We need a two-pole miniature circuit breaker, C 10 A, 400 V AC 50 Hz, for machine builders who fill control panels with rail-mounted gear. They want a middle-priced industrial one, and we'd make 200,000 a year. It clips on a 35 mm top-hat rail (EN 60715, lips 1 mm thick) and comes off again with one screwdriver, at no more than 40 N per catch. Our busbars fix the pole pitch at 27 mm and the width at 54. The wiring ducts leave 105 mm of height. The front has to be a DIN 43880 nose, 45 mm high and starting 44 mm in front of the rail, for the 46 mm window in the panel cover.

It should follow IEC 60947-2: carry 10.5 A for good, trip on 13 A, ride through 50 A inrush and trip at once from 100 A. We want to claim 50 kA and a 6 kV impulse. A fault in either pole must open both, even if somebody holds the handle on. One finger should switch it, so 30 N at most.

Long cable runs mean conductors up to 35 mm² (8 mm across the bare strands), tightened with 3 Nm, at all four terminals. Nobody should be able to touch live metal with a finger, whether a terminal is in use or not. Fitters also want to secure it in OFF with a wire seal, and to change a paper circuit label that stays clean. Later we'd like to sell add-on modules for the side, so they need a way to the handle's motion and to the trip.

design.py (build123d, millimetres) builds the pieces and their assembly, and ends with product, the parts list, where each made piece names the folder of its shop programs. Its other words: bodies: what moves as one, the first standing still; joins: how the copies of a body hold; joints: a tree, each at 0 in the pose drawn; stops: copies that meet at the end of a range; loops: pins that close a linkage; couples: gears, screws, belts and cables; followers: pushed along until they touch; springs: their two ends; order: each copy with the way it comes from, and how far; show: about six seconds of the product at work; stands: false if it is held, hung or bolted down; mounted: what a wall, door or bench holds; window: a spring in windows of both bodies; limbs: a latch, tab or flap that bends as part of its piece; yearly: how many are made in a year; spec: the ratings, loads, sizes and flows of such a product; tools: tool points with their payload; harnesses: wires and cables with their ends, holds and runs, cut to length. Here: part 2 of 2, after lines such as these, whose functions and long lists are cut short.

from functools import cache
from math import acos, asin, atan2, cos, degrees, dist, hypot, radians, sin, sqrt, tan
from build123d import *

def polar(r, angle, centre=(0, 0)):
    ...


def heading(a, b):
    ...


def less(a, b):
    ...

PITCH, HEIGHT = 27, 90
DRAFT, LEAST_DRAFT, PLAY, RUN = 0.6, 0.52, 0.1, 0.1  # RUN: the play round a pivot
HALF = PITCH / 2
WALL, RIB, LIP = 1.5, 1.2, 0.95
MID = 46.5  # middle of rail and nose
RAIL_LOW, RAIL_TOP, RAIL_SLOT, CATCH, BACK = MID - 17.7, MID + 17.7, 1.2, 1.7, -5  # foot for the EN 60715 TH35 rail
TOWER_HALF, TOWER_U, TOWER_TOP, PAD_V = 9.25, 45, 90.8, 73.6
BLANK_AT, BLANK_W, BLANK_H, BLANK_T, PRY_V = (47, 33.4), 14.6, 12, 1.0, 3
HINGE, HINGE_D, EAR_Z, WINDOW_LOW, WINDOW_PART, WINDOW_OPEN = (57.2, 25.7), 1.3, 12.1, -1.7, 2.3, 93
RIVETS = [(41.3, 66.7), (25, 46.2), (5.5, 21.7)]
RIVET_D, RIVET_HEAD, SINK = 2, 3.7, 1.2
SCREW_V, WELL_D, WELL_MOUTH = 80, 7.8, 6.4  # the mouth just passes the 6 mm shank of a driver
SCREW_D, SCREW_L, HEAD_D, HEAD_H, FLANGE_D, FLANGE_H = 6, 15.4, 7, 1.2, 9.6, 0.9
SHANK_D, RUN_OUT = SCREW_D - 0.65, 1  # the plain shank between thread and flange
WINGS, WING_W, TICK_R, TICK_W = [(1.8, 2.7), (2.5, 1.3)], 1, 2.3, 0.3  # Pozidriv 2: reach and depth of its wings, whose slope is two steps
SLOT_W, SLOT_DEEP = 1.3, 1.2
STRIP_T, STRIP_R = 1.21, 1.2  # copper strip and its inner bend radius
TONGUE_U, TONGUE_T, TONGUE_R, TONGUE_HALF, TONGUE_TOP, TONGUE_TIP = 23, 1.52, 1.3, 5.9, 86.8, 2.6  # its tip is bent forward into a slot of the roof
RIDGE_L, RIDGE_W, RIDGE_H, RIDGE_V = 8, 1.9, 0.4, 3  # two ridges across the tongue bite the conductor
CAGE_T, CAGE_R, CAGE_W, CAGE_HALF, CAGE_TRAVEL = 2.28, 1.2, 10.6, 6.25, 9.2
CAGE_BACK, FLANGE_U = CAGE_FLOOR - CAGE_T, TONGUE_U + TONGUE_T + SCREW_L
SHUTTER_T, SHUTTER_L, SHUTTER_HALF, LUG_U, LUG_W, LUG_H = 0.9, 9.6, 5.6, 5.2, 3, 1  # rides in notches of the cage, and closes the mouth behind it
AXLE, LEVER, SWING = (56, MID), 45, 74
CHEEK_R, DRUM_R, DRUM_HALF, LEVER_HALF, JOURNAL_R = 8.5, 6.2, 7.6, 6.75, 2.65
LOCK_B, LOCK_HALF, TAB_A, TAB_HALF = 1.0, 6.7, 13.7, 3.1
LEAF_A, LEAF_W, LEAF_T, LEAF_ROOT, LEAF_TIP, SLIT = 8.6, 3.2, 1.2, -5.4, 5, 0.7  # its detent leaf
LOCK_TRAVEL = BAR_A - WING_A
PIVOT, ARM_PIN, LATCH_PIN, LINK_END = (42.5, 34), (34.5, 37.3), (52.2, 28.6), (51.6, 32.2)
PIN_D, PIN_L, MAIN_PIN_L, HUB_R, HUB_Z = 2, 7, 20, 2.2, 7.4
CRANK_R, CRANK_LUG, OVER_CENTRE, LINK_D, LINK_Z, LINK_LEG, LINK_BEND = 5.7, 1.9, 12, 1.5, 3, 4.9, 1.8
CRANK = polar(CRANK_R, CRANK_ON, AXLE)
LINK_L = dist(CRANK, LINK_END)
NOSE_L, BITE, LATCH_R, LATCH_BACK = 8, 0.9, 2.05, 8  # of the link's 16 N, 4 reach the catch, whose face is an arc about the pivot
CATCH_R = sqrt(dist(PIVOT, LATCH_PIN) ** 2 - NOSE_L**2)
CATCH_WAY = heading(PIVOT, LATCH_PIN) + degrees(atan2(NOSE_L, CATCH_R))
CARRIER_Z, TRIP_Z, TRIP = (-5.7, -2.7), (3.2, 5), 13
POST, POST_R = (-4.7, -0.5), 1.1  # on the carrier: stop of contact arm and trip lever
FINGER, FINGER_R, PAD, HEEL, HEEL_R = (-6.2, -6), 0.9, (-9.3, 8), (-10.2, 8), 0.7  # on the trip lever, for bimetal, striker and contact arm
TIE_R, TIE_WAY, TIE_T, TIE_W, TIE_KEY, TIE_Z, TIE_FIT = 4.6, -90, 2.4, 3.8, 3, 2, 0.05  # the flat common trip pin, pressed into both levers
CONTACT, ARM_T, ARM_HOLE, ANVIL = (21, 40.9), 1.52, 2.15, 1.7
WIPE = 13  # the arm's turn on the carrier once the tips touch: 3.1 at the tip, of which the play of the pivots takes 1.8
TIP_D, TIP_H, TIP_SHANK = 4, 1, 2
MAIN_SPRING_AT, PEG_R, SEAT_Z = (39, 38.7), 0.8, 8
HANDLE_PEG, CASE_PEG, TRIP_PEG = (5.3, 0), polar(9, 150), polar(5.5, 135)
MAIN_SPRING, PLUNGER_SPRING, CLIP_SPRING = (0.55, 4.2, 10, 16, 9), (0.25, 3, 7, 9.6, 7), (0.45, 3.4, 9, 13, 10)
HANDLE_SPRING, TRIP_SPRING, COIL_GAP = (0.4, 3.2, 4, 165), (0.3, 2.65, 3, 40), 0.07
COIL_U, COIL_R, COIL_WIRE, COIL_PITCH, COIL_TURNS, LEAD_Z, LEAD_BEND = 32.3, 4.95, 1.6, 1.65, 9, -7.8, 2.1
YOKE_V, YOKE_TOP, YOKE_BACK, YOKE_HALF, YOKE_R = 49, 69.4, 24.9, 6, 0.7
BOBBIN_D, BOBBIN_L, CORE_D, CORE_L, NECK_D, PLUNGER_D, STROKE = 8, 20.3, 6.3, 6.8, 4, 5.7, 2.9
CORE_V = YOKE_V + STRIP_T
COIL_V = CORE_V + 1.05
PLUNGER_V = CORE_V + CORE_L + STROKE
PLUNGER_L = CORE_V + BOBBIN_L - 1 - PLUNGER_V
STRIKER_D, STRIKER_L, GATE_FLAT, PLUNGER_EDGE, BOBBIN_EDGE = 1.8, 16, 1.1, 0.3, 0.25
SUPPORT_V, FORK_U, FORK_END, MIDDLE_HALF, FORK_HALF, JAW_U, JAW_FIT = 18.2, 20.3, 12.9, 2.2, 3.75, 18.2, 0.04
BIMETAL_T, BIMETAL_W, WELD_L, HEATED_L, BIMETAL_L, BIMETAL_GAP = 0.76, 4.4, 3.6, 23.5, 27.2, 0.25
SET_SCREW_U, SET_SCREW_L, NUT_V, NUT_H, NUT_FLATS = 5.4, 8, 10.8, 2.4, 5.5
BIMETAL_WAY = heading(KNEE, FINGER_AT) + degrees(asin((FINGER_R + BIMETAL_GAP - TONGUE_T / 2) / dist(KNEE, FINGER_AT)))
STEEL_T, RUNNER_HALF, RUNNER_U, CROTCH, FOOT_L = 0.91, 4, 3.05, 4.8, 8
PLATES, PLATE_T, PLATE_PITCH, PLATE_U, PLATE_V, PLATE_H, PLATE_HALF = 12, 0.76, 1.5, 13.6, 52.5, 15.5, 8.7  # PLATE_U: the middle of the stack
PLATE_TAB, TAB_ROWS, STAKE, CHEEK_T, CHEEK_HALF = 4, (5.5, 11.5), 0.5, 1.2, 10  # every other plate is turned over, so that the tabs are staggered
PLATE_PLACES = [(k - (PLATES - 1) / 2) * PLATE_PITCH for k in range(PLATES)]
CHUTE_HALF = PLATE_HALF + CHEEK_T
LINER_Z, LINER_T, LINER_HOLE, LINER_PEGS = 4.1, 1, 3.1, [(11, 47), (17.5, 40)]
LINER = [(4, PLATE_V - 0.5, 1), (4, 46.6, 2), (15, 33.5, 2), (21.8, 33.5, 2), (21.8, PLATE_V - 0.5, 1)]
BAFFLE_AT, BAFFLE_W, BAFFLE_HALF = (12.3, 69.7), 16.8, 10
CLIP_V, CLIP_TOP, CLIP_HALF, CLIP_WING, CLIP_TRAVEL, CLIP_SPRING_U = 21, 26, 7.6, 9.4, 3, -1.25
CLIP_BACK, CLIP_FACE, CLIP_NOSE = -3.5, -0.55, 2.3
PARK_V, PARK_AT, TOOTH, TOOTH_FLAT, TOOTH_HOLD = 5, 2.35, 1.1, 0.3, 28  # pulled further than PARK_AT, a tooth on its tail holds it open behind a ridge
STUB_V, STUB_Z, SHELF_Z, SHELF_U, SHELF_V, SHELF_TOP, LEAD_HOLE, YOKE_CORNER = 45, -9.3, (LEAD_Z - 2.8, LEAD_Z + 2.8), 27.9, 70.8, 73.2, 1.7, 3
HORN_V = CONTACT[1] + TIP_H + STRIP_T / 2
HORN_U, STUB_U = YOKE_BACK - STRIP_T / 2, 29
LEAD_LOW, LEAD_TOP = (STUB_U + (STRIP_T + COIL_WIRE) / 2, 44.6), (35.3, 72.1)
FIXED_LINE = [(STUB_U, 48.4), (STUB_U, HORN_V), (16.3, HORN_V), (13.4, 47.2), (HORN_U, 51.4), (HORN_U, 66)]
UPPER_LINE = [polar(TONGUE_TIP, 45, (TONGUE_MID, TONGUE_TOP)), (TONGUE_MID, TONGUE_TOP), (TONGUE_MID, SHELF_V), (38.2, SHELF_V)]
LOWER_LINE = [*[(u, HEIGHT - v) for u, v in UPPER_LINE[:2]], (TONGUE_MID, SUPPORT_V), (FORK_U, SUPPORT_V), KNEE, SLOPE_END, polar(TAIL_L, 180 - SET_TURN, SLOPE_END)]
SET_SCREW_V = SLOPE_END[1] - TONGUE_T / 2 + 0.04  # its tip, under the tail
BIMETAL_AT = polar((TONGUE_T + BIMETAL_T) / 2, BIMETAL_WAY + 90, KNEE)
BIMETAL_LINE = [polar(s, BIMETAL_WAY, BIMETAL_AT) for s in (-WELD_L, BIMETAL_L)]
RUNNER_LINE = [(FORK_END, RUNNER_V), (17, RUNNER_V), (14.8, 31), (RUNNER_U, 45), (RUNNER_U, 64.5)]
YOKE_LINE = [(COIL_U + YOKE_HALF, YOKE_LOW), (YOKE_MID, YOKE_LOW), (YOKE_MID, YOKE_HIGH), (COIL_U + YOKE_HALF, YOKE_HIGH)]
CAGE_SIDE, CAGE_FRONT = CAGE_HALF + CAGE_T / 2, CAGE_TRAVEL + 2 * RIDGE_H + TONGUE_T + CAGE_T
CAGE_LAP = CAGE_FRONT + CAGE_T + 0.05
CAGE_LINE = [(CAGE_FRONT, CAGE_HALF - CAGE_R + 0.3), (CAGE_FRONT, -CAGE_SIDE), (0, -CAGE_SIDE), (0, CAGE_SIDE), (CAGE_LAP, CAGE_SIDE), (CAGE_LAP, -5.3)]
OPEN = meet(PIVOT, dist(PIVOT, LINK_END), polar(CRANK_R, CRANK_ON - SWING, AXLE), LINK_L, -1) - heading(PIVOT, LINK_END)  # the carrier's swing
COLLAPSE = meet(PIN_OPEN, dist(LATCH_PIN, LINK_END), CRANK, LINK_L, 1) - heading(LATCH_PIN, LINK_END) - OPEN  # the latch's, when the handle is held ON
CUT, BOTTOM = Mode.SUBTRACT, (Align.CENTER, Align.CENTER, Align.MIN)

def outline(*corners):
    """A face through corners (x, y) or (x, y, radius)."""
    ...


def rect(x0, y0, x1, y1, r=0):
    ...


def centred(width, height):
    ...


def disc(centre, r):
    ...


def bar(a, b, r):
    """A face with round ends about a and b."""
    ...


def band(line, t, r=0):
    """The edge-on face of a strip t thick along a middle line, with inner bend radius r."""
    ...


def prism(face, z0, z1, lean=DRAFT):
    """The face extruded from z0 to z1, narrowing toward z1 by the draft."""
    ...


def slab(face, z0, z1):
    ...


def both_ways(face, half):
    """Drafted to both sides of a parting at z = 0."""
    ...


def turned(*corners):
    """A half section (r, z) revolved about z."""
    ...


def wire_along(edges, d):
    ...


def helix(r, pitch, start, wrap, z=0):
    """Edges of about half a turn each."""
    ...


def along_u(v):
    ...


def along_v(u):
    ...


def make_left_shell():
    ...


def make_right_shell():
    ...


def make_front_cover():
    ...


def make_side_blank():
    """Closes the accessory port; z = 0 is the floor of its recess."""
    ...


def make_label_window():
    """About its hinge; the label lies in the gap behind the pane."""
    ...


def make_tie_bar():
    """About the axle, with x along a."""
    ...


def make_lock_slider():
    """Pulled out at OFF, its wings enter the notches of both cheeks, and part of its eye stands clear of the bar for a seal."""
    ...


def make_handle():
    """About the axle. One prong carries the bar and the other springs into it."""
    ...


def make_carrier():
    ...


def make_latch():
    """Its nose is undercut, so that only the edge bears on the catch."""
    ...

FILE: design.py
def make_trip_lever():
    """Rests against the carrier's post, which carries it along as the pole opens: so the trip pin unlatches the other pole.

    The striker hits its pad; once the catch is free, the heel under the pad knocks the contact arm open.
    """
    (low, top), off, (x, y) = TRIP_Z, hypot(*POST), HEEL
    lower = off * sin(radians(heading((0, 0), FINGER) - heading((0, 0), POST))) - POST_R
    upper = off * sin(radians(heading((0, 0), POST) + 360 - heading((0, 0), PAD) - TRIP)) - POST_R
    pad = outline((-6.6, 8.3, 0.4), (-6.6, 9.6, 0.4), (x - HEEL_R, 9.6, 0.4), (x - HEEL_R, y - HEEL_R, HEEL_R), (x + HEEL_R, y - HEEL_R, HEEL_R), (x + HEEL_R, 8.3))
    catch = Rot(Z=CATCH_WAY) * rect(HUB_R + 0.4, -BITE / 2, 10, 1.6).intersect(disc((0, 0), CATCH_R)).face()
    tie = Rot(Z=TIE_WAY) * Pos(TIE_R, 0)
    boss = tie * rect(HUB_R + 0.2 - TIE_R, -2.7, 2.4, 2.7, 0.8)
    with BuildPart() as lever:
        with BuildSketch(Plane.XY.offset(low)):
            add([disc((0, 0), 3), bar((0, 0), polar(-0.7, heading((0, 0), FINGER), FINGER), lower), bar((0, 0), PAD, upper), tie * rect(-TIE_R, -2.7, 2.4, 2.7, 0.8), pad, catch])
        extrude(amount=top - low)
        add([prism(catch, low, -1.8), prism(pad, low, -1.5), prism(disc(FINGER, FINGER_R), low, -2), slab(boss, low, TIE_Z)])
        add([prism(disc((0, 0), HUB_R), top, HUB_Z), prism(disc(TRIP_PEG, PEG_R), top, 8.2)])
        add([slab(disc((0, 0), PIN_D / 2 + RUN), 0, 10), slab(tie * centred(TIE_T - TIE_FIT, TIE_KEY - TIE_FIT), 0, 10)], mode=CUT)
    return lever.part


def make_trip_pin():
    """A flat key at each end is pressed into one pole's trip lever, up to the shoulder: the two levers then turn as one."""
    key, near = TIE_KEY / 2, TRIP_Z[1] - TIE_Z
    half = [(key - 0.3, 0), (key, 0.3), (key, near), (TIE_W / 2, near)]
    side = half + [(y, PITCH + near - z) for y, z in half[::-1]]
    with BuildPart() as pin:
        with BuildSketch(Plane.YZ):
            add(outline(*side, *[(-y, z) for y, z in side[::-1]]))
        extrude(amount=TIE_T / 2, both=True)
    return pin.part


PIN_SECTION = [(0, -PIN_L), (PIN_D / 2 - 0.3, -PIN_L), (PIN_D / 2, 0.4 - PIN_L), (PIN_D / 2, 0), (1.6, 0), (1.6, 0.5), (1.4, 0.7), (0, 0.7)]


def make_pivot_pin():
    with BuildPart() as pin:
        add(turned(*PIN_SECTION))
    return pin.part


def make_main_pin():
    with BuildPart() as pin:
        Cylinder(PIN_D / 2, MAIN_PIN_L, align=BOTTOM)
        chamfer(pin.edges().filter_by(GeomType.CIRCLE), 0.2)
    return pin.part


def arm_corners():
    (u, v), (tang, seat) = less(CONTACT, ARM_PIN), less(MAIN_SPRING_AT, ARM_PIN)
    post = less(POST, less(ARM_PIN, PIVOT))
    under = polar(hypot(*post), heading((0, 0), post) + WIPE)[1] + POST_R
    tail = [(2.9, under, 1), (5.9, under, 0.8), (6.4, seat, 0.3), (tang + 1.15, seat, 0.2), (tang + 1.15, seat + 2, 0.7),
            (tang - 1.15, seat + 2, 0.7), (tang - 1.15, seat, 0.2), (2.2, seat, 0.2)]
    nose = [(-9.3, ANVIL, 2), (u + 1.8, v, 2), (u - 1.8, v, 2), (u - 4.4, 1.3, 0.8), (u - 3, -0.7, 1), (-6, -2.1, 2)]
    return [*tail, (1.3, 2.6, 1.5), (-1.4, 2.6, 1.5), (-2.7, ANVIL, 0.5), *nose, (-2, -2.7, 2), (1.7, -2.7, 1.5)]


def make_contact_arm():
    """The main spring presses on its tail, between pin and pivot: that both closes the contact and opens the carrier."""
    with BuildPart() as arm:
        with BuildSketch(Plane.XY.offset(-ARM_T / 2)):
            add(outline(*arm_corners()))
            Circle(ARM_HOLE / 2, mode=CUT)
        extrude(amount=ARM_T)
    return arm.part


def make_link():
    with BuildPart() as link:
        with BuildLine(Plane.XZ) as path:
            FilletPolyline((0, -LINK_LEG), (0, 0), (LINK_L, 0), (LINK_L, -LINK_LEG), radius=LINK_BEND)
        add(wire_along(path.edges(), LINK_D))
    return link.part


def torsion_layout(spring, fixed, fixed_r, moving):
    """Start angle, wrap and both leg lengths of a spring that winds tighter as the moving peg goes anticlockwise."""
    wire, r, turns, _ = spring
    pegs = (hypot(*fixed), r + wire / 2 + fixed_r), (hypot(*moving), r + wire / 2 + PEG_R)
    (lag, first), (lead, last) = [(degrees(acos(beside / far)), sqrt(far**2 - beside**2) + 1) for far, beside in pegs]
    start = heading((0, 0), fixed) + lag
    return start, 360 * turns + (heading((0, 0), moving) - lead - start) % 360, first, last


def torsion_path(spring, *pegs):
    start, wrap, first, last = torsion_layout(spring, *pegs)
    coil = helix(spring[1], spring[0] + COIL_GAP, start, wrap)
    a, b = coil[0] @ 0, coil[-1] @ 1
    return [Edge.make_line(a - Vector(polar(first, start + 90)), a), *coil, Edge.make_line(b, b + Vector(polar(last, start + wrap + 90)))]


HANDLE_LEGS, TRIP_LEGS = (HANDLE_SPRING, CASE_PEG, PEG_R, HANDLE_PEG), (TRIP_SPRING, POST, POST_R, TRIP_PEG)


def make_handle_spring():
    with BuildPart() as spring:
        add(wire_along(torsion_path(*HANDLE_LEGS), HANDLE_SPRING[0]))
    return spring.part


def make_trip_spring():
    with BuildPart() as spring:
        add(wire_along(torsion_path(*TRIP_LEGS), TRIP_SPRING[0]))
    return spring.part


def coil_spring(wire, outside, coils, free, fitted):
    with BuildPart() as spring:
        Cylinder(outside / 2, fitted, align=BOTTOM)
        Cylinder(outside / 2 - wire, fitted, align=BOTTOM, mode=CUT)
    return spring.part


def make_main_spring():
    return coil_spring(*MAIN_SPRING)


def make_plunger_spring():
    return coil_spring(*PLUNGER_SPRING)


def make_clip_spring():
    return coil_spring(*CLIP_SPRING)


# Magnetic release: round pieces along their own z
def coil_corners():
    """Start angle and wrap of the winding, and the corners of both leads from the winding outward; z is v, and y is -z of the pole."""
    low, top = (LEAD_LOW[0] - COIL_U, -LEAD_Z), (LEAD_TOP[0] - COIL_U, -LEAD_Z)
    start = heading((0, 0), low) + degrees(acos(COIL_R / hypot(*low)))
    end = heading((0, 0), top) - degrees(acos(COIL_R / hypot(*top)))
    wrap = 360 * COIL_TURNS + (end - start) % 360
    leads = (start, COIL_V, low, LEAD_LOW[1]), (end, COIL_V + COIL_PITCH * wrap / 360, top, LEAD_TOP[1])
    return start, wrap, [[(*polar(COIL_R, angle), z), (*place, z), (*place, v)] for angle, z, place, v in leads]


def make_coil():
    start, wrap, leads = coil_corners()
    low, top = (FilletPolyline(*corners, radius=LEAD_BEND).edges() for corners in leads)
    with BuildPart() as coil:
        add(wire_along([*low, *helix(COIL_R, COIL_PITCH, start, wrap, COIL_V), *top], COIL_WIRE))
    return coil.part


def make_yoke():
    with BuildPart() as yoke:
        add(slab(band(YOKE_LINE, STRIP_T, YOKE_R), -YOKE_HALF, YOKE_HALF))
        fillet(yoke.edges().filter_by(Axis.Y).group_by(Axis.X)[-1], YOKE_CORNER)
        add([along_v(COIL_U) * slab(disc((0, 0), (d + PLAY) / 2), v - 2, v + 2) for d, v in ((NECK_D, YOKE_V), (BOBBIN_D, YOKE_TOP))], mode=CUT)
    return yoke.part


def bobbin_bore():
    return prism(disc((0, 0), CORE_D / 2 - 0.01), 0, BOBBIN_L - 1, LEAST_DRAFT)


def make_bobbin():
    with BuildPart() as bobbin:
        add(prism(disc((0, 0), BOBBIN_D / 2), 0, BOBBIN_L, LEAST_DRAFT))
        chamfer(bobbin.edges().sort_by(Axis.Z)[0], BOBBIN_EDGE)  # leads it through the coil
        add(bobbin_bore(), mode=CUT)
    return bobbin.part


def core_section(staked):
    bore, seat, neck = STRIKER_D / 2 + 0.15, CORE_L + STROKE - 1 - PLUNGER_SPRING[4], NECK_D / 2
    end = [(bore, -STRIP_T - 0.35), (neck + 0.4, -STRIP_T - 0.35), (neck + 0.4, -STRIP_T), (neck, -STRIP_T)]
    if not staked:
        end = [(bore, -STRIP_T - 0.57), (neck, -STRIP_T - 0.57)]
    return [*end, (neck, 0), (CORE_D / 2, 0), (CORE_D / 2 - 0.04, CORE_L - 0.4), (CORE_D / 2 - 0.3, CORE_L), (1.7, CORE_L), (1.7, seat), (bore, seat)]


def make_core(staked=True):
    with BuildPart() as core:
        add(turned(*core_section(staked)))
    return core.part


def make_plunger():
    with BuildPart() as plunger:
        Cylinder(PLUNGER_D / 2, PLUNGER_L, align=BOTTOM)
        chamfer(plunger.edges().filter_by(GeomType.CIRCLE), PLUNGER_EDGE)
    return plunger.part


def make_striker():
    with BuildPart() as striker:
        add(turned((0, 0), (1.55, 0), (1.55, -1), (STRIKER_D / 2, -1), (STRIKER_D / 2, -STRIKER_L, 0.5), (0, -STRIKER_L)))
        add(slab(rect(-2, GATE_FLAT, 2, 2), -2, 1), mode=CUT)  # sinks the gate
    return striker.part


# Conductors, in the pole's frame
def make_fixed_contact():
    """Runs from the coil past the tip, and on as the arc horn to the yoke's back."""
    with BuildPart() as contact:
        add(slab(band(FIXED_LINE, STRIP_T, STRIP_R), -RUNNER_HALF, RUNNER_HALF))
        add(slab(band([FIXED_LINE[0], (STUB_U, STUB_V)], STRIP_T), STUB_Z, 0))
        add(along_v(CONTACT[0]) * slab(disc((0, 0), (TIP_SHANK + PLAY) / 2), HORN_V - 1, HORN_V + 1), mode=CUT)
    return contact.part


def make_contact_tip():
    with BuildPart() as tip:
        add(turned((0, TIP_H), (0.6, TIP_H), (TIP_D / 2, TIP_H - 0.25), (TIP_D / 2, 0), (TIP_SHANK / 2, 0),
                   (TIP_SHANK / 2, -STRIP_T), (1.45, -STRIP_T), (1.45, -STRIP_T - 0.4), (0, -STRIP_T - 0.4)))
    return tip.part


def ridges(v, u):
    """Embossed backward from the face of a tongue that lies at u."""
    return [along_u(v + side * RIDGE_V) * prism(centred(RIDGE_W + 2 * RIDGE_H, RIDGE_L + 2 * RIDGE_H), u, u - RIDGE_H, 45) for side in (1, -1)]


def make_upper_tongue():
    with BuildPart() as tongue:
        add(slab(band(UPPER_LINE, TONGUE_T, TONGUE_R), SHELF_Z[0], TONGUE_HALF))
        add([slab(rect(20, SHELF_TOP, 28, 90), -12, -TONGUE_HALF), slab(rect(SHELF_U, 68, 40, 73), SHELF_Z[1], 6)], mode=CUT)
        add(along_v(LEAD_TOP[0]) * slab(disc((0, -LEAD_Z), LEAD_HOLE / 2), 68, 73), mode=CUT)
        add(ridges(SCREW_V, TONGUE_U))
        add(ridges(SCREW_V, TONGUE_U + TONGUE_T), mode=CUT)
    return tongue.part


def make_lower_tongue(line=LOWER_LINE):
    """As calibrated: the screw has lifted the middle prong."""
    with BuildPart() as tongue:
        add(slab(band(LOWER_LINE[:3] + [(FORK_END, SUPPORT_V)], TONGUE_T, TONGUE_R), -TONGUE_HALF, TONGUE_HALF))
        add(slab(rect(0, 15, FORK_U, 21), -FORK_HALF, FORK_HALF), mode=CUT)
        add(slab(band(line, TONGUE_T, TONGUE_R), -MIDDLE_HALF, MIDDLE_HALF))
        add(ridges(HEIGHT - SCREW_V, TONGUE_U))
        add(ridges(HEIGHT - SCREW_V, TONGUE_U + TONGUE_T), mode=CUT)
    return tongue.part


def make_bimetal():
    with BuildPart() as bimetal:
        add(slab(band(BIMETAL_LINE, BIMETAL_T), -BIMETAL_W / 2, BIMETAL_W / 2))
    return bimetal.part


def make_arc_runner():
    """Its forked foot straddles the bimetal, and stands on the tongue's outer prongs."""
    leg = Pos(*RUNNER_LINE[1]) * Rot(Z=heading(*RUNNER_LINE[1:3]))
    with BuildPart() as runner:
        add(slab(band(RUNNER_LINE, STEEL_T, STEEL_T), -TONGUE_HALF, TONGUE_HALF))
        add([slab(leg * rect(FOOT_L, -20, 60, 20), side * RUNNER_HALF, side * 7) for side in (1, -1)], mode=CUT)
        add(slab(leg * rect(-2, -2, CROTCH, 6), -FORK_HALF, FORK_HALF), mode=CUT)
    return runner.part


def make_cage():
    """Folded shut, and tapped through both layers; x is u, z is v."""
    with BuildPart() as cage:
        add(slab(band(CAGE_LINE, CAGE_T, CAGE_R), -CAGE_W / 2, CAGE_W / 2))
        add(along_u(0) * slab(disc((0, 0), SCREW_D / 2), 5, 25), mode=CUT)
        add(slab(rect(LUG_U, -10, LUG_U + LUG_W, 10), CAGE_W / 2 - LUG_H, CAGE_W), mode=CUT)
    return cage.part


def make_shutter():
    """Lies on the cage's outer edge, z = 0. Its tail follows the cage across the mouth, and keeps wire and finger out."""
    back, end, outer = CAGE_T / 2, LUG_U + LUG_W - PLAY, CAGE_HALF + CAGE_T - PLAY
    side = [(back - SHUTTER_L, SHUTTER_HALF, 0.5), (-back, SHUTTER_HALF, 0.5), (-back, outer, 0.5), (end, outer), (end, CAGE_HALF), (back, CAGE_HALF, 1)]
    with BuildPart() as shutter:
        with BuildSketch():
            add(outline(*side, *[(x, -y, *r) for x, y, *r in side[::-1]]))
        extrude(amount=SHUTTER_T)
        add([slab(rect(LUG_U + PLAY, side * CAGE_HALF, end, side * outer), 0, PLAY - LUG_H) for side in (1, -1)])
    return shutter.part


TOP_OF_HEAD = FLANGE_H + HEAD_H
SCREW_SECTION = [(0, -SCREW_L), (SCREW_D / 2 - 0.7, -SCREW_L), (SCREW_D / 2, 0.7 - SCREW_L), (SCREW_D / 2, -RUN_OUT), (SHANK_D / 2, -RUN_OUT), (SHANK_D / 2, 0),
                 (FLANGE_D / 2, 0), (FLANGE_D / 2, FLANGE_H), (HEAD_D / 2, FLANGE_H), (HEAD_D / 2, TOP_OF_HEAD - 0.6), (HEAD_D / 2 - 0.7, TOP_OF_HEAD),
                 (1.7, TOP_OF_HEAD), (0.8, TOP_OF_HEAD - WINGS[0][1]), (0, TOP_OF_HEAD - WINGS[0][1])]


def cross(reach):
    """Four wings, and the ticks between them where the wings reach further."""
    half, tick, root = WING_W / 2, TICK_W / sqrt(2), TICK_R / sqrt(2)
    between = [(half + tick, half), (root + tick / 2, root - tick / 2), (root - tick / 2, root + tick / 2), (half, half + tick)] if reach > TICK_R else [(half, half)]
    return [polar(hypot(*p), heading((0, 0), p) + a) for a in (0, 90, 180, 270) for p in [(reach, -half), (reach, half), *between]]


def make_terminal_screw():
    with BuildPart() as screw:
        add(turned(*SCREW_SECTION))
        add([slab(outline(*cross(reach)), TOP_OF_HEAD, TOP_OF_HEAD - deep) for reach, deep in WINGS], mode=CUT)
        with BuildSketch(Plane.XY.offset(TOP_OF_HEAD)):
            Rectangle(FLANGE_D, SLOT_W)
        extrude(amount=-SLOT_DEEP, mode=CUT)
    return screw.part


def make_calibration_screw():
    with BuildPart() as screw:
        add(turned((0, 0), (1.5, 0), (1.5, 0.35 - SET_SCREW_L), (1.15, -SET_SCREW_L), (0, -SET_SCREW_L)))
        with BuildSketch():
            RegularPolygon(0.75, 6, major_radius=False)
        extrude(amount=-2, mode=CUT)
    return screw.part


def make_calibration_nut():
    with BuildPart() as nut:
        with BuildSketch():
            RegularPolygon(NUT_FLATS / 2, 6, major_radius=False, rotation=30)
            Circle(1.5, mode=CUT)
        extrude(amount=NUT_H)
    return nut.part


# Arc chute
def plate_corners(staked):
    """A tab on each edge, one low and one high; its end is staked over the cheek."""
    tab, head = PLATE_TAB / 2, PLATE_TAB / 2 + STAKE
    ear = [(CHUTE_HALF, -tab), (CHUTE_HALF, -head), (CHUTE_HALF + 0.4, -head)] if staked else [(CHUTE_HALF + 0.5, -tab, 0.4)]
    ear = [(PLATE_HALF, -tab), *ear]
    ear += [(x, -y, *r) for x, y, *r in ear[::-1]]
    right, left = ([(2, 4, 2), (4.6, 0, 0.5), (PLATE_HALF, 0, 0.5), *[(x, v + y, *r) for x, y, *r in ear], (PLATE_HALF, PLATE_H, 0.5)] for v in TAB_ROWS)
    return [(0, 9, 0.8), *right, *[(-x, *rest) for x, *rest in left[::-1]]]


def make_arc_plate(staked=True):
    with BuildPart() as plate:
        with BuildSketch():
            add(outline(*plate_corners(staked)))
        extrude(amount=PLATE_T / 2, both=True)
    return plate.part


def make_arc_cheek():
    with BuildPart() as cheek:
        with BuildSketch():
            add(rect(-CHEEK_HALF, 1, CHEEK_HALF, PLATE_H, 0.4))
            with Locations([(u, TAB_ROWS[k % 2]) for k, u in enumerate(PLATE_PLACES)]):
                Rectangle(PLATE_T + 2 * PLAY, PLATE_TAB + 0.3, mode=CUT)
        extrude(amount=CHEEK_T)
    return cheek.part


def make_arc_side_plate():
    """Lines the case beside the contacts, and gives off gas in the arc."""
    with BuildPart() as liner:
        with BuildSketch():
            add(outline(*LINER))
            with Locations(LINER_PEGS):
                Circle(LINER_HOLE / 2, mode=CUT)
        extrude(amount=LINER_T)
    return liner.part


def make_vent_baffle():
    with BuildPart() as baffle:
        with BuildSketch():
            RectangleRounded(BAFFLE_W, 2 * BAFFLE_HALF, 0.5)
            with GridLocations(3.1, 3.4, 5, 5):
                Circle(0.9, mode=CUT)
        extrude(amount=RIB / 2, both=True)
    return baffle.part


def clip_eye():
    return slab(rect(BACK - 1, 1.8, -3.4, 3.6), -2.5, 2.5)


def make_rail_clip():
    """EN 60715 catch. Its sloped shoulder presses on the rail's edge; the tail has an eye for a screwdriver, and the tooth that parks it."""
    nose, wedge, crest = RAIL_LOW + CLIP_NOSE, RAIL_LOW + RAIL_SLOT, (CLIP_BACK + TOOTH, PARK_V + PARK_AT)
    side = outline((BACK, 0.3), (CLIP_BACK, 0.3), (CLIP_BACK, CLIP_V), (0.8, CLIP_V), (0.8, CLIP_TOP), (CLIP_FACE, CLIP_TOP), (CLIP_FACE, RAIL_LOW - CLIP_FACE),
                   (-RAIL_SLOT, wedge), (-RAIL_SLOT, nose), (-1.9, nose), (BACK, RAIL_LOW - 0.4))
    tooth = outline((crest[0] - 2 * TOOTH, crest[1] - TOOTH_FLAT - 2 * TOOTH), (crest[0], crest[1] - TOOTH_FLAT), crest, polar(-2 * TOOTH, -TOOTH_HOLD, crest))
    with BuildPart() as clip:
        add(both_ways(side, CLIP_HALF) + both_ways(rect(-RAIL_SLOT, CLIP_V, 0.8, CLIP_TOP), CLIP_WING) + [slab(tooth, -3, 3)])
        add([prism(rect(-3.8, CLIP_V + 1.3, -1.9, RAIL_LOW - 1, 0.5), side * CLIP_HALF, side * 0.7) for side in (1, -1)], mode=CUT)
        add(clip_eye(), mode=CUT)
    return clip.part


def make_rivet():
    """As set, through both poles."""
    grip, bore = PITCH - SINK, RIVET_D / 2 - 0.3
    half = [(RIVET_D / 2, grip), (RIVET_HEAD / 2, grip), (RIVET_HEAD / 2, grip + 0.6, 0.4), (bore, grip + 0.6, 0.5)]
    with BuildPart() as rivet:
        add(turned(*half, *[(r, -z, *rest) for r, z, *rest in half[::-1]]))
    return rivet.part


# Places. BOTH takes pole coordinates to the product's: pole 1 is the left one.
BOTH = Plane((0, 0, TOWER_TOP - HEIGHT), x_dir=(0, -1, 0), z_dir=(-1, 0, 0)).location
POLES = [BOTH * Pos(Z=HALF), BOTH * Pos(Z=-HALF)]
TERMINALS = [(pole, v, flip) for pole in POLES for v, flip in ((SCREW_V, 0), (HEIGHT - SCREW_V, 180))]
HANDLE_SPRING_Z, TRIP_SPRING_Z = DRUM_HALF + 0.47, TRIP_Z[1] + 0.35


def upright(u, v):
    """A piece whose z points up at (u, v)."""
    return along_v(u).offset(v).location


def each(place, piece):
    return [pole * place * piece for pole in POLES]


if __name__ == "__main__":
    cage, screw, blank, pin, rivet = make_cage(), make_terminal_screw(), make_side_blank(), make_pivot_pin(), make_rivet()
    plate, cheek, liner, shutter = make_arc_plate(), make_arc_cheek(), make_arc_side_plate(), make_shutter()
    assembly = Compound(children=[
        *each(Pos(), make_right_shell()),  # Right shell
        *each(Pos(), make_left_shell()),  # Left shell
        *[BOTH * Pos(*p) * rivet for p in RIVETS],  # Rivet
        BOTH * make_front_cover(),  # Front cover-1
        *[BOTH * Pos(*BLANK_AT) * Rot(X=flip) * Pos(Z=PITCH - BLANK_T) * blank for flip in (0, 180)],  # Side blank
        BOTH * Pos(*HINGE) * make_label_window(),  # Label window-1
        *each(Pos(*AXLE), make_handle()),  # Handle
        BOTH * Pos(*AXLE) * Rot(Z=LEVER) * make_tie_bar(),  # Tie bar-1
        POLES[1] * Pos(*AXLE) * Rot(Z=LEVER) * make_lock_slider(),  # Lock slider-1
        *each(Pos(*AXLE, HANDLE_SPRING_Z), make_handle_spring()),  # Handle spring
        *each(Pos(*LINK_END, LINK_Z) * Rot(Z=heading(LINK_END, CRANK)), make_link()),  # Link
        *each(Pos(*PIVOT, -MAIN_PIN_L / 2), make_main_pin()),  # Main pin
        *each(Pos(*PIVOT), make_carrier()),  # Carrier
        *each(Pos(*LATCH_PIN), make_latch()),  # Latch
        *each(Pos(*ARM_PIN), make_contact_arm()),  # Contact arm
        *[pole * Pos(*p, ARM_T / 2 + PLAY) * pin for pole in POLES for p in (ARM_PIN, LATCH_PIN)],  # Pivot pin
        *each(upright(*MAIN_SPRING_AT), make_main_spring()),  # Main spring
        *each(Pos(*PIVOT), make_trip_lever()),  # Trip lever
        *each(Pos(*PIVOT, TRIP_SPRING_Z), make_trip_spring()),  # Trip spring
        POLES[1] * Pos(*PIVOT) * Rot(Z=TIE_WAY) * Pos(TIE_R, 0, TIE_Z) * make_trip_pin(),  # Trip pin-1
        *each(Pos(), make_yoke()),  # Yoke
        *each(upright(COIL_U, 0), make_coil()),  # Coil
        *each(upright(COIL_U, CORE_V), make_core()),  # Core
        *each(upright(COIL_U, CORE_V), make_bobbin()),  # Bobbin
        *each(upright(COIL_U, PLUNGER_V), make_plunger()),  # Plunger
        *each(upright(COIL_U, PLUNGER_V), make_striker()),  # Striker
        *each(upright(COIL_U, PLUNGER_V - 1 - PLUNGER_SPRING[4]), make_plunger_spring()),  # Plunger spring
        *each(Pos(), make_fixed_contact()),  # Fixed contact
        *each(upright(CONTACT[0], CONTACT[1] + TIP_H) * Rot(X=180), make_contact_tip()),  # Contact tip
        *each(Pos(), make_upper_tongue()),  # Upper tongue
        *each(Pos(), make_lower_tongue()),  # Lower tongue
        *each(Pos(), make_bimetal()),  # Bimetal
        *each(Pos(), make_arc_runner()),  # Arc runner
        *each(upright(SET_SCREW_U, SET_SCREW_V - SET_SCREW_L) * Rot(X=180), make_calibration_screw()),  # Calibration screw
        *each(upright(SET_SCREW_U, NUT_V), make_calibration_nut()),  # Calibration nut
        *[pole * upright(CAGE_BACK + CAGE_T / 2, v) * Rot(X=flip) * cage for pole, v, flip in TERMINALS],  # Cage
        *[pole * upright(CAGE_BACK + CAGE_T / 2, v) * Rot(X=flip) * Pos(Z=CAGE_W / 2) * shutter for pole, v, flip in TERMINALS],  # Shutter
        *[pole * along_u(v).offset(FLANGE_U).location * Rot(Z=-25) * screw for pole, v, _ in TERMINALS],  # Terminal screw
        *[pole * Pos(PLATE_U + u, PLATE_V) * Rot(Y=180 * k - 90) * plate for pole in POLES for k, u in enumerate(PLATE_PLACES)],  # Arc plate
        *[pole * Pos(PLATE_U, PLATE_V) * Rot(Y=flip) * Pos(Z=PLATE_HALF) * cheek for pole in POLES for flip in (180, 0)],  # Arc cheek
        *[pole * Pos(Z=z) * liner for pole in POLES for z in (-LINER_Z - LINER_T, LINER_Z)],  # Arc side plate
        *each(upright(*BAFFLE_AT), make_vent_baffle()),  # Vent baffle
        *each(Pos(), make_rail_clip()),  # Rail clip
        *each(upright(CLIP_SPRING_U, CLIP_V - CLIP_SPRING[4]), make_clip_spring()),  # Clip spring
    ])


def at(pole, u, v, z=0):
    """A point of pole 1 or 2 in the product's frame."""
    return [(pole - 1.5) * PITCH - z, -u, v + TOWER_TOP - HEIGHT]


def tip(pole, centre, z, legs, end):
    point = torsion_path(*legs)[-end] @ end
    return at(pole, centre[0] + point.X, centre[1] + point.Y, z + point.Z)


def two(*names):
    return [f"{name}-{n}" for name in names for n in (1, 2)]


def hinge(name, on, point, axis=(-1, 0, 0)):
    return {"name": name, "type": "hinge", "on": on, "moves": name, "at": point, "axis": axis}


def slide(name, on, point, axis, travel):
    return {"name": name, "type": "slide", "on": on, "moves": name, "at": point, "axis": axis, "range": [0, travel]}


def stop(joint, where, *between):
    return {"joint": joint, "at": where, "between": between}


def put(*copies, way=(-1, 0, 0), travel=30):
    return {"put": list(copies), "from": way, "travel": travel}


ACROSS, FORWARD, BACKWARD, UP, DOWN = [-1, 0, 0], [0, -1, 0], [0, 1, 0], [0, 0, 1], [0, 0, -1]
OUTWARD, INWARD = ([0, -side * cos(radians(LEVER)), side * sin(radians(LEVER))] for side in (1, -1))
CASE, GREY, SLATE, WHITE, RED, ZINC = "#d2d3d6 plastic", "#8b8e95 plastic", "#39444e plastic", "#ece8dc plastic", "#b5372e plastic", "zinc steel"
MADE = {
    "Right shell": ("PA6-GF30 V0", CASE), "Left shell": ("PA6-GF30 V0", CASE), "Front cover": ("PA6 V0", CASE), "Side blank": ("PA6 V0", CASE),
    "Label window": ("PC", "clear"), "Handle": ("PA6 V0", GREY), "Tie bar": ("PA6 V0", GREY), "Lock slider": ("acetal (POM)", SLATE),
    "Rail clip": ("acetal (POM)", CASE), "Carrier": ("PPS-GF40", WHITE), "Latch": ("PPS-GF40", "#b08d57 plastic"),
    **{name: ("PBT-GF30 V0", WHITE) for name in ("Trip lever", "Trip pin", "Bobbin", "Striker")},
    "Arc cheek": ("BMC", RED), "Arc side plate": ("vulcanised fibre", RED), "Vent baffle": ("BMC", RED), "Shutter": ("PA6 V0", CASE),
    "Upper tongue": ("copper ETP", "tin"), "Lower tongue": ("copper ETP", "tin"), "Fixed contact": ("copper ETP", "copper"),
    "Contact arm": ("copper ETP", "silver"), "Coil": ("copper ETP", "copper"), "Bimetal": ("bimetal strip steel", "stainless steel"),
    "Yoke": ("steel DC01", ZINC), "Cage": ("steel DC01", ZINC), "Arc runner": ("steel DC01", "copper"), "Arc plate": ("steel DC01", "nickel"),
    "Terminal screw": ("bolt steel 23MnB4", ZINC), "Link": ("stainless steel 304", "stainless steel"),
    **{name: ("cold-heading steel C10C", ZINC) for name in ("Core", "Plunger", "Pivot pin")},
    **{name + " spring": ("spring steel", "steel") for name in ("Handle", "Trip", "Main", "Plunger", "Clip")}}
pieces = {name: {"folder": name.lower().replace(" ", "_"), "material": material, "finish": finish} for name, (material, finish) in MADE.items()}
for name in ("Core", "Arc plate", "Lower tongue"):
    pieces[name]["set"] = True
pieces["Cage"]["threads"] = [{"male": False, "d": SCREW_D, "pitch": 1, "from": [CAGE_FRONT - CAGE_T / 2, 0, 0], "to": [CAGE_LAP + CAGE_T / 2, 0, 0]}]
pieces["Terminal screw"]["threads"] = [{"male": True, "d": SCREW_D, "pitch": 1, "from": [0, 0, -SCREW_L], "to": [0, 0, -RUN_OUT]}]
pieces |= {
    "Rivet": {"bought": "tubular rivet 2 x 0.3 x 53, DIN 7340, steel", "material": "zinc steel", "finish": ZINC, "grams": 0.7, "set": True},  # cut to length
    "Contact tip": {"bought": "silver contact rivet 4 x 1, shank 2 x 2, 10 A", "material": "silver-graphite on copper", "finish": "silver", "grams": 0.16, "set": True},
    "Main pin": {"bought": f"ISO2338 {PIN_D}x{MAIN_PIN_L}"},
    "Calibration screw": {"bought": f"ISO4026 M3x{SET_SCREW_L}"}, "Calibration nut": {"bought": "ISO4032 M3"}}

# What both poles share
bodies = {"case": [], "handle": [*two("Handle"), "Tie bar-1"], "lock": ["Lock slider-1"], "window": ["Label window-1"], "trip": [*two("Trip lever"), "Trip pin-1"]}
joints = [
    # the handle goes on through the play of its link, and draws the latches back by LATCH_BACK while the carriers stand; the range ends at their stop
    {**hinge("handle", "case", at(1, *AXLE)), "range": [-SWING, 0], "holds_by": ["Handle-1", "Link-1"]},
    {**slide("lock", "handle", at(2, *polar(14, LEVER, AXLE)), OUTWARD, LOCK_TRAVEL), "after": {"handle": -SWING}, "holds_by": ["Lock slider-1", "Handle-2"]},
    {**hinge("window", "case", at(1, *HINGE)), "range": [-WINDOW_OPEN, 0], "holds_by": ["Label window-1", "Left shell-1"]}]
stops = [stop("window", -WINDOW_OPEN, "Label window-1", "Right shell-1"), stop("handle", 0, "Handle-1", "Left shell-1"), stop("handle", -SWING, "Carrier-1", "Right shell-1"),
         stop("lock", 0, "Lock slider-1", "Handle-2"), stop("lock", LOCK_TRAVEL, "Lock slider-1", "Tie bar-1")]
limbs = [{"name": "leaf", "of": "Lock slider-1", "box": [[LEAF_A - LEAF_W / 2 - 0.2, -2, LEAF_ROOT + 0.1], [LEAF_A + LEAF_W / 2 + 0.2, LOCK_B, LEAF_TIP + 0.3]],
          "at": at(2, *polar(LEAF_T / 2 - LOCK_B, LEVER + 90, polar(LEAF_A, LEVER, AXLE)), LEAF_ROOT), "axis": INWARD, "range": [0, 4.5]}]
followers = [{"joint": "leaf", "between": ["leaf", "Handle-2"], "toward": -1}]
joins, loops, couples, springs, harnesses = [], [], [], [], []

for n, outer in ((1, "Left shell-1"), (2, "Right shell-2")):
    link, latch, carrier, arm, plunger, clip = (f"{name} {n}" for name in ("link", "latch", "carrier", "arm", "plunger", "clip"))
    pins = [f"Pivot pin-{2 * n - 1}", f"Pivot pin-{2 * n}"]
    bodies |= {link: [f"Link-{n}"], latch: [f"Latch-{n}"], carrier: [f"Carrier-{n}", *pins], arm: [f"Contact arm-{n}"],
               plunger: [f"Plunger-{n}", f"Striker-{n}"], clip: [f"Rail clip-{n}"]}
    joints += [hinge(link, "handle", at(n, *CRANK)), hinge(carrier, "case", at(n, *PIVOT)),
               {**hinge(latch, carrier, at(n, *LATCH_PIN)), "range": [0, COLLAPSE]}, {**hinge(arm, carrier, at(n, *ARM_PIN)), "range": [-WIPE, 12]},
               {**slide(plunger, "case", at(n, COIL_U, PLUNGER_V), DOWN, STROKE), "after": {"trip": TRIP}},
               slide(clip, "case", at(n, 0, CLIP_V), DOWN, CLIP_TRAVEL)]
    loops += [{"between": [link, latch], "at": at(n, *LINK_END), "axis": ACROSS}]
    limbs += [{"name": f"tail {n}", "of": f"Rail clip-{n}", "box": [[BACK - 1, 0, -CLIP_HALF - 1], [CLIP_BACK + TOOTH + 0.2, CLIP_V - 0.1, CLIP_HALF + 1]],
               "at": at(n, (BACK + CLIP_BACK) / 2, CLIP_V), "axis": [1, 0, 0], "range": [0, 4.5]}]
    followers += [{"joint": arm, "between": [f"Contact arm-{n}", f"Contact tip-{n}", f"Trip lever-{n}"], "toward": -1},
                  {"joint": f"tail {n}", "between": [f"tail {n}", f"Right shell-{n}"], "toward": -1},
                  {"joint": latch, "between": [f"Latch-{n}", f"Trip lever-{n}"], "toward": 1}]
    stops += [stop(plunger, STROKE, f"Plunger-{n}", f"Core-{n}"), stop(plunger, 0, f"Plunger-{n}", f"Bobbin-{n}"),
              *[stop(clip, end, f"Rail clip-{n}", f"Right shell-{n}") for end in (0, CLIP_TRAVEL)]]
    springs += [{"copy": f"{name} spring-{n}", "from": [low, at(n, u, v)], "to": [top, at(n, u, v + spring[4])]} for name, spring, (u, v), low, top in (
        ("Main", MAIN_SPRING, MAIN_SPRING_AT, arm, "case"), ("Plunger", PLUNGER_SPRING, (COIL_U, PLUNGER_V - 1 - PLUNGER_SPRING[4]), "case", plunger),
        ("Clip", CLIP_SPRING, (CLIP_SPRING_U, CLIP_V - CLIP_SPRING[4]), "case", clip))]
    springs += [{"copy": f"{name} spring-{n}", "from": [fixed, tip(n, *lie, 0)], "to": [moving, tip(n, *lie, 1)]} for name, fixed, moving, *lie in (
        ("Handle", "case", "handle", AXLE, HANDLE_SPRING_Z, HANDLE_LEGS), ("Trip", carrier, "trip", PIVOT, TRIP_SPRING_Z, TRIP_LEGS))]
    joins += [[f"{a}-{n}", f"{b}-{n}", how] for a, b, how in (
        ("Coil", "Upper tongue", "solder"), ("Coil", "Fixed contact", "solder"), ("Fixed contact", "Yoke", "solder"), ("Contact tip", "Fixed contact", "stake"),
        ("Core", "Yoke", "stake"), ("Bobbin", "Core", "press"), ("Bimetal", "Lower tongue", "solder"), ("Arc runner", "Lower tongue", "solder"))]
    joins += [[f"Arc plate-{PLATES * (n - 1) + k + 1}", f"Arc cheek-{2 * n - side}", "stake"] for k in range(PLATES) for side in (0, 1)]
    joins += [[f"Arc side plate-{2 * n - 1}", f"Right shell-{n}", "press"], [f"Arc side plate-{2 * n}", f"Left shell-{n}", "press"], ["Trip pin-1", f"Trip lever-{n}", "press"]]
    joins += [[f"Calibration screw-{n}", f"Calibration nut-{n}", "glue"]]  # locked with lacquer once it is set
    joins += [[pin, f"Carrier-{n}", "press"] for pin in pins] + [[f"Rivet-{k}", outer, "stake"] for k in (1, 2, 3)]
    joins += [[copy, outer, "snap"] for copy in ("Label window-1", "Front cover-1", f"Side blank-{n}")] + [["Tie bar-1", f"Handle-{n}", "snap"]]
    on_bimetal = at(n, *polar(HEATED_L, BIMETAL_WAY, polar(BIMETAL_T / 2, BIMETAL_WAY - 90, BIMETAL_AT)))
    harnesses += [{"name": f"Braid {n}", "after": f"@switch {n}",
                   "ends": {"arm": {"on": f"Contact arm-{n}", "by": "weld", "at": at(n, 27.3, 36.8, -ARM_T / 2), "out": [0.85, 0.5, -0.15]},
                            "bimetal": {"on": f"Bimetal-{n}", "by": "weld", "at": on_bimetal, "out": [0.1, 0.6, -0.8]}},
                   "runs": [["arm", 34, at(n, 22, 27, -6.5), "bimetal"]], "wires": [[f"L{n}", "arm.1", "bimetal.1", "2.5 mm2 PTFE copper", 10]]}]
    for k, v, tongue in ((2 * n - 1, SCREW_V, "Upper"), (2 * n, HEIGHT - SCREW_V, "Lower")):
        screw, cage = f"screw {k}", f"cage {k}"
        bodies |= {screw: [f"Terminal screw-{k}"], cage: [f"Cage-{k}", f"Shutter-{k}"]}
        joints += [{**hinge(screw, "case", at(n, FLANGE_U, v), BACKWARD), "range": [0, 360 * CAGE_TRAVEL]}, slide(cage, "case", at(n, TONGUE_U, v), FORWARD, CAGE_TRAVEL)]
        couples += [{"follows": cage, "drive": screw, "ratio": 1 / 360, "between": [f"Cage-{k}", f"Terminal screw-{k}"]}]
        stops += [stop(cage, 0, f"Cage-{k}", f"Right shell-{n}"), stop(cage, CAGE_TRAVEL, f"Cage-{k}", f"{tongue} tongue-{n}")]
joints += [{**hinge("trip", "carrier 1", at(1, *PIVOT)), "range": [0, TRIP]}]
stops += [stop("trip", end, "Trip lever-1", "Carrier-1") for end in (0, TRIP)]


def pole_steps(n):
    """The groups are built aside; then the right shell is filled from the open side, and closed. Pole 1 is built on pole 2, on the pins of one pallet."""
    def one(name, **way):
        return put(f"{name}-{n}", **way)

    def terminal(k, way):
        return [{"put": [f"Cage-{k}"], "path": [[0, -2, 0], [0, 0, 30 * way]]}, put(f"Terminal screw-{k}", way=FORWARD)]

    first, second = 2 * n - 1, 2 * n
    groups = {
        "chute": [{"put": [f"Arc cheek-{first}"]}, put(*[f"Arc plate-{PLATES * (n - 1) + k + 1}" for k in range(PLATES)]), put(f"Arc cheek-{second}")],
        "magnet": [{"put": [f"Fixed contact-{n}"]}, one("Contact tip", way=DOWN), one("Yoke", way=FORWARD), one("Coil", way=FORWARD), one("Upper tongue", way=UP),
                   *[one(name, way=UP, travel=45) for name in ("Core", "Plunger spring", "Striker", "Plunger", "Bobbin")], *terminal(first, 1)],
        "thermal": [{"put": [f"Lower tongue-{n}"]}, one("Bimetal", way=UP), one("Arc runner", way=UP), *terminal(second, -1)],
        "switch": [{"put": [f"Carrier-{n}"]}, one("Contact arm"), one("Latch"), put(f"Pivot pin-{first}", f"Pivot pin-{second}")],
        "adjuster": [{"put": [f"Calibration nut-{n}"]}, one("Calibration screw", way=DOWN)],
        "lid": [{"put": [f"Left shell-{n}"]}, put(f"Arc side plate-{second}", way=[1, 0, 0])]}
    return [{"put": ["Right shell-2"]} if n == 2 else one("Right shell", travel=40), *[{"group": f"{name} {n}", "steps": steps} for name, steps in groups.items()],
            put(f"Arc side plate-{first}"), one("Main pin"), *[put(f"@{name} {n}") for name in ("thermal", "adjuster", "switch", "magnet", "chute")],
            one("Vent baffle"), put(f"Shutter-{first}", f"Shutter-{second}"), one("Main spring"), one("Handle"), *[put("Lock slider-1")] * (n == 2),
            *[one(name) for name in ("Handle spring", "Link", "Trip lever", "Trip spring", "Rail clip", "Clip spring")],
            *[put("Trip pin-1")] * (n == 2), put(f"@lid {n}", travel=45)]


product = {
    "name": "Two-pole miniature circuit breaker, C 10 A, 400 V", "yearly": 200000, "pieces": pieces, "bodies": bodies, "joins": joins, "joints": joints, "stops": stops,
    "limbs": limbs, "loops": loops, "couples": couples, "followers": followers, "springs": springs, "harnesses": harnesses, "stands": False, "mounted": two("Right shell", "Left shell"),
    "order": [*pole_steps(2), *pole_steps(1), put("Rivet-1", "Rivet-2", "Rivet-3", travel=60), put("Front cover-1", way=UP),
              put("Side blank-1"), put("Side blank-2", way=[1, 0, 0]), put("Label window-1", way=FORWARD), put("Tie bar-1", way=OUTWARD)],
    "show": [{"move": {"handle": -SWING}, "seconds": 0.8}, {"move": {"lock": LOCK_TRAVEL}, "seconds": 0.6}, {"move": {"window": -90, "screw 1": 1440}, "seconds": 1.8},
             {"move": {"window": 0, "lock": 0}, "seconds": 1}, {"move": {"handle": 0}, "seconds": 1.2},
             {"move": {"plunger 1": 2.3, "trip": TRIP}, "seconds": 0.4}, {"move": {"plunger 1": STROKE}, "seconds": 0.2}],
    "spec": {"size": [2 * PITCH, None, 2 * TOWER_TOP - HEIGHT], "volts": 400, "amps": 10, "hz": 50, "ka": 50, "bil_kv": 6, "watts_lost": 2.6, "ip": 20,
             "mates": [["Right shell-1", "DIN foot", at(1, 0, MID), BACKWARD]],
             "work": [{"drive": "handle", "by": "finger", "out": "carrier 1", "travel": round(OPEN, 1)}],
             "swap": {"pull": FORWARD, "grip": "Front cover-1", "release": "clip 1", "live": False, "tools": True}}}
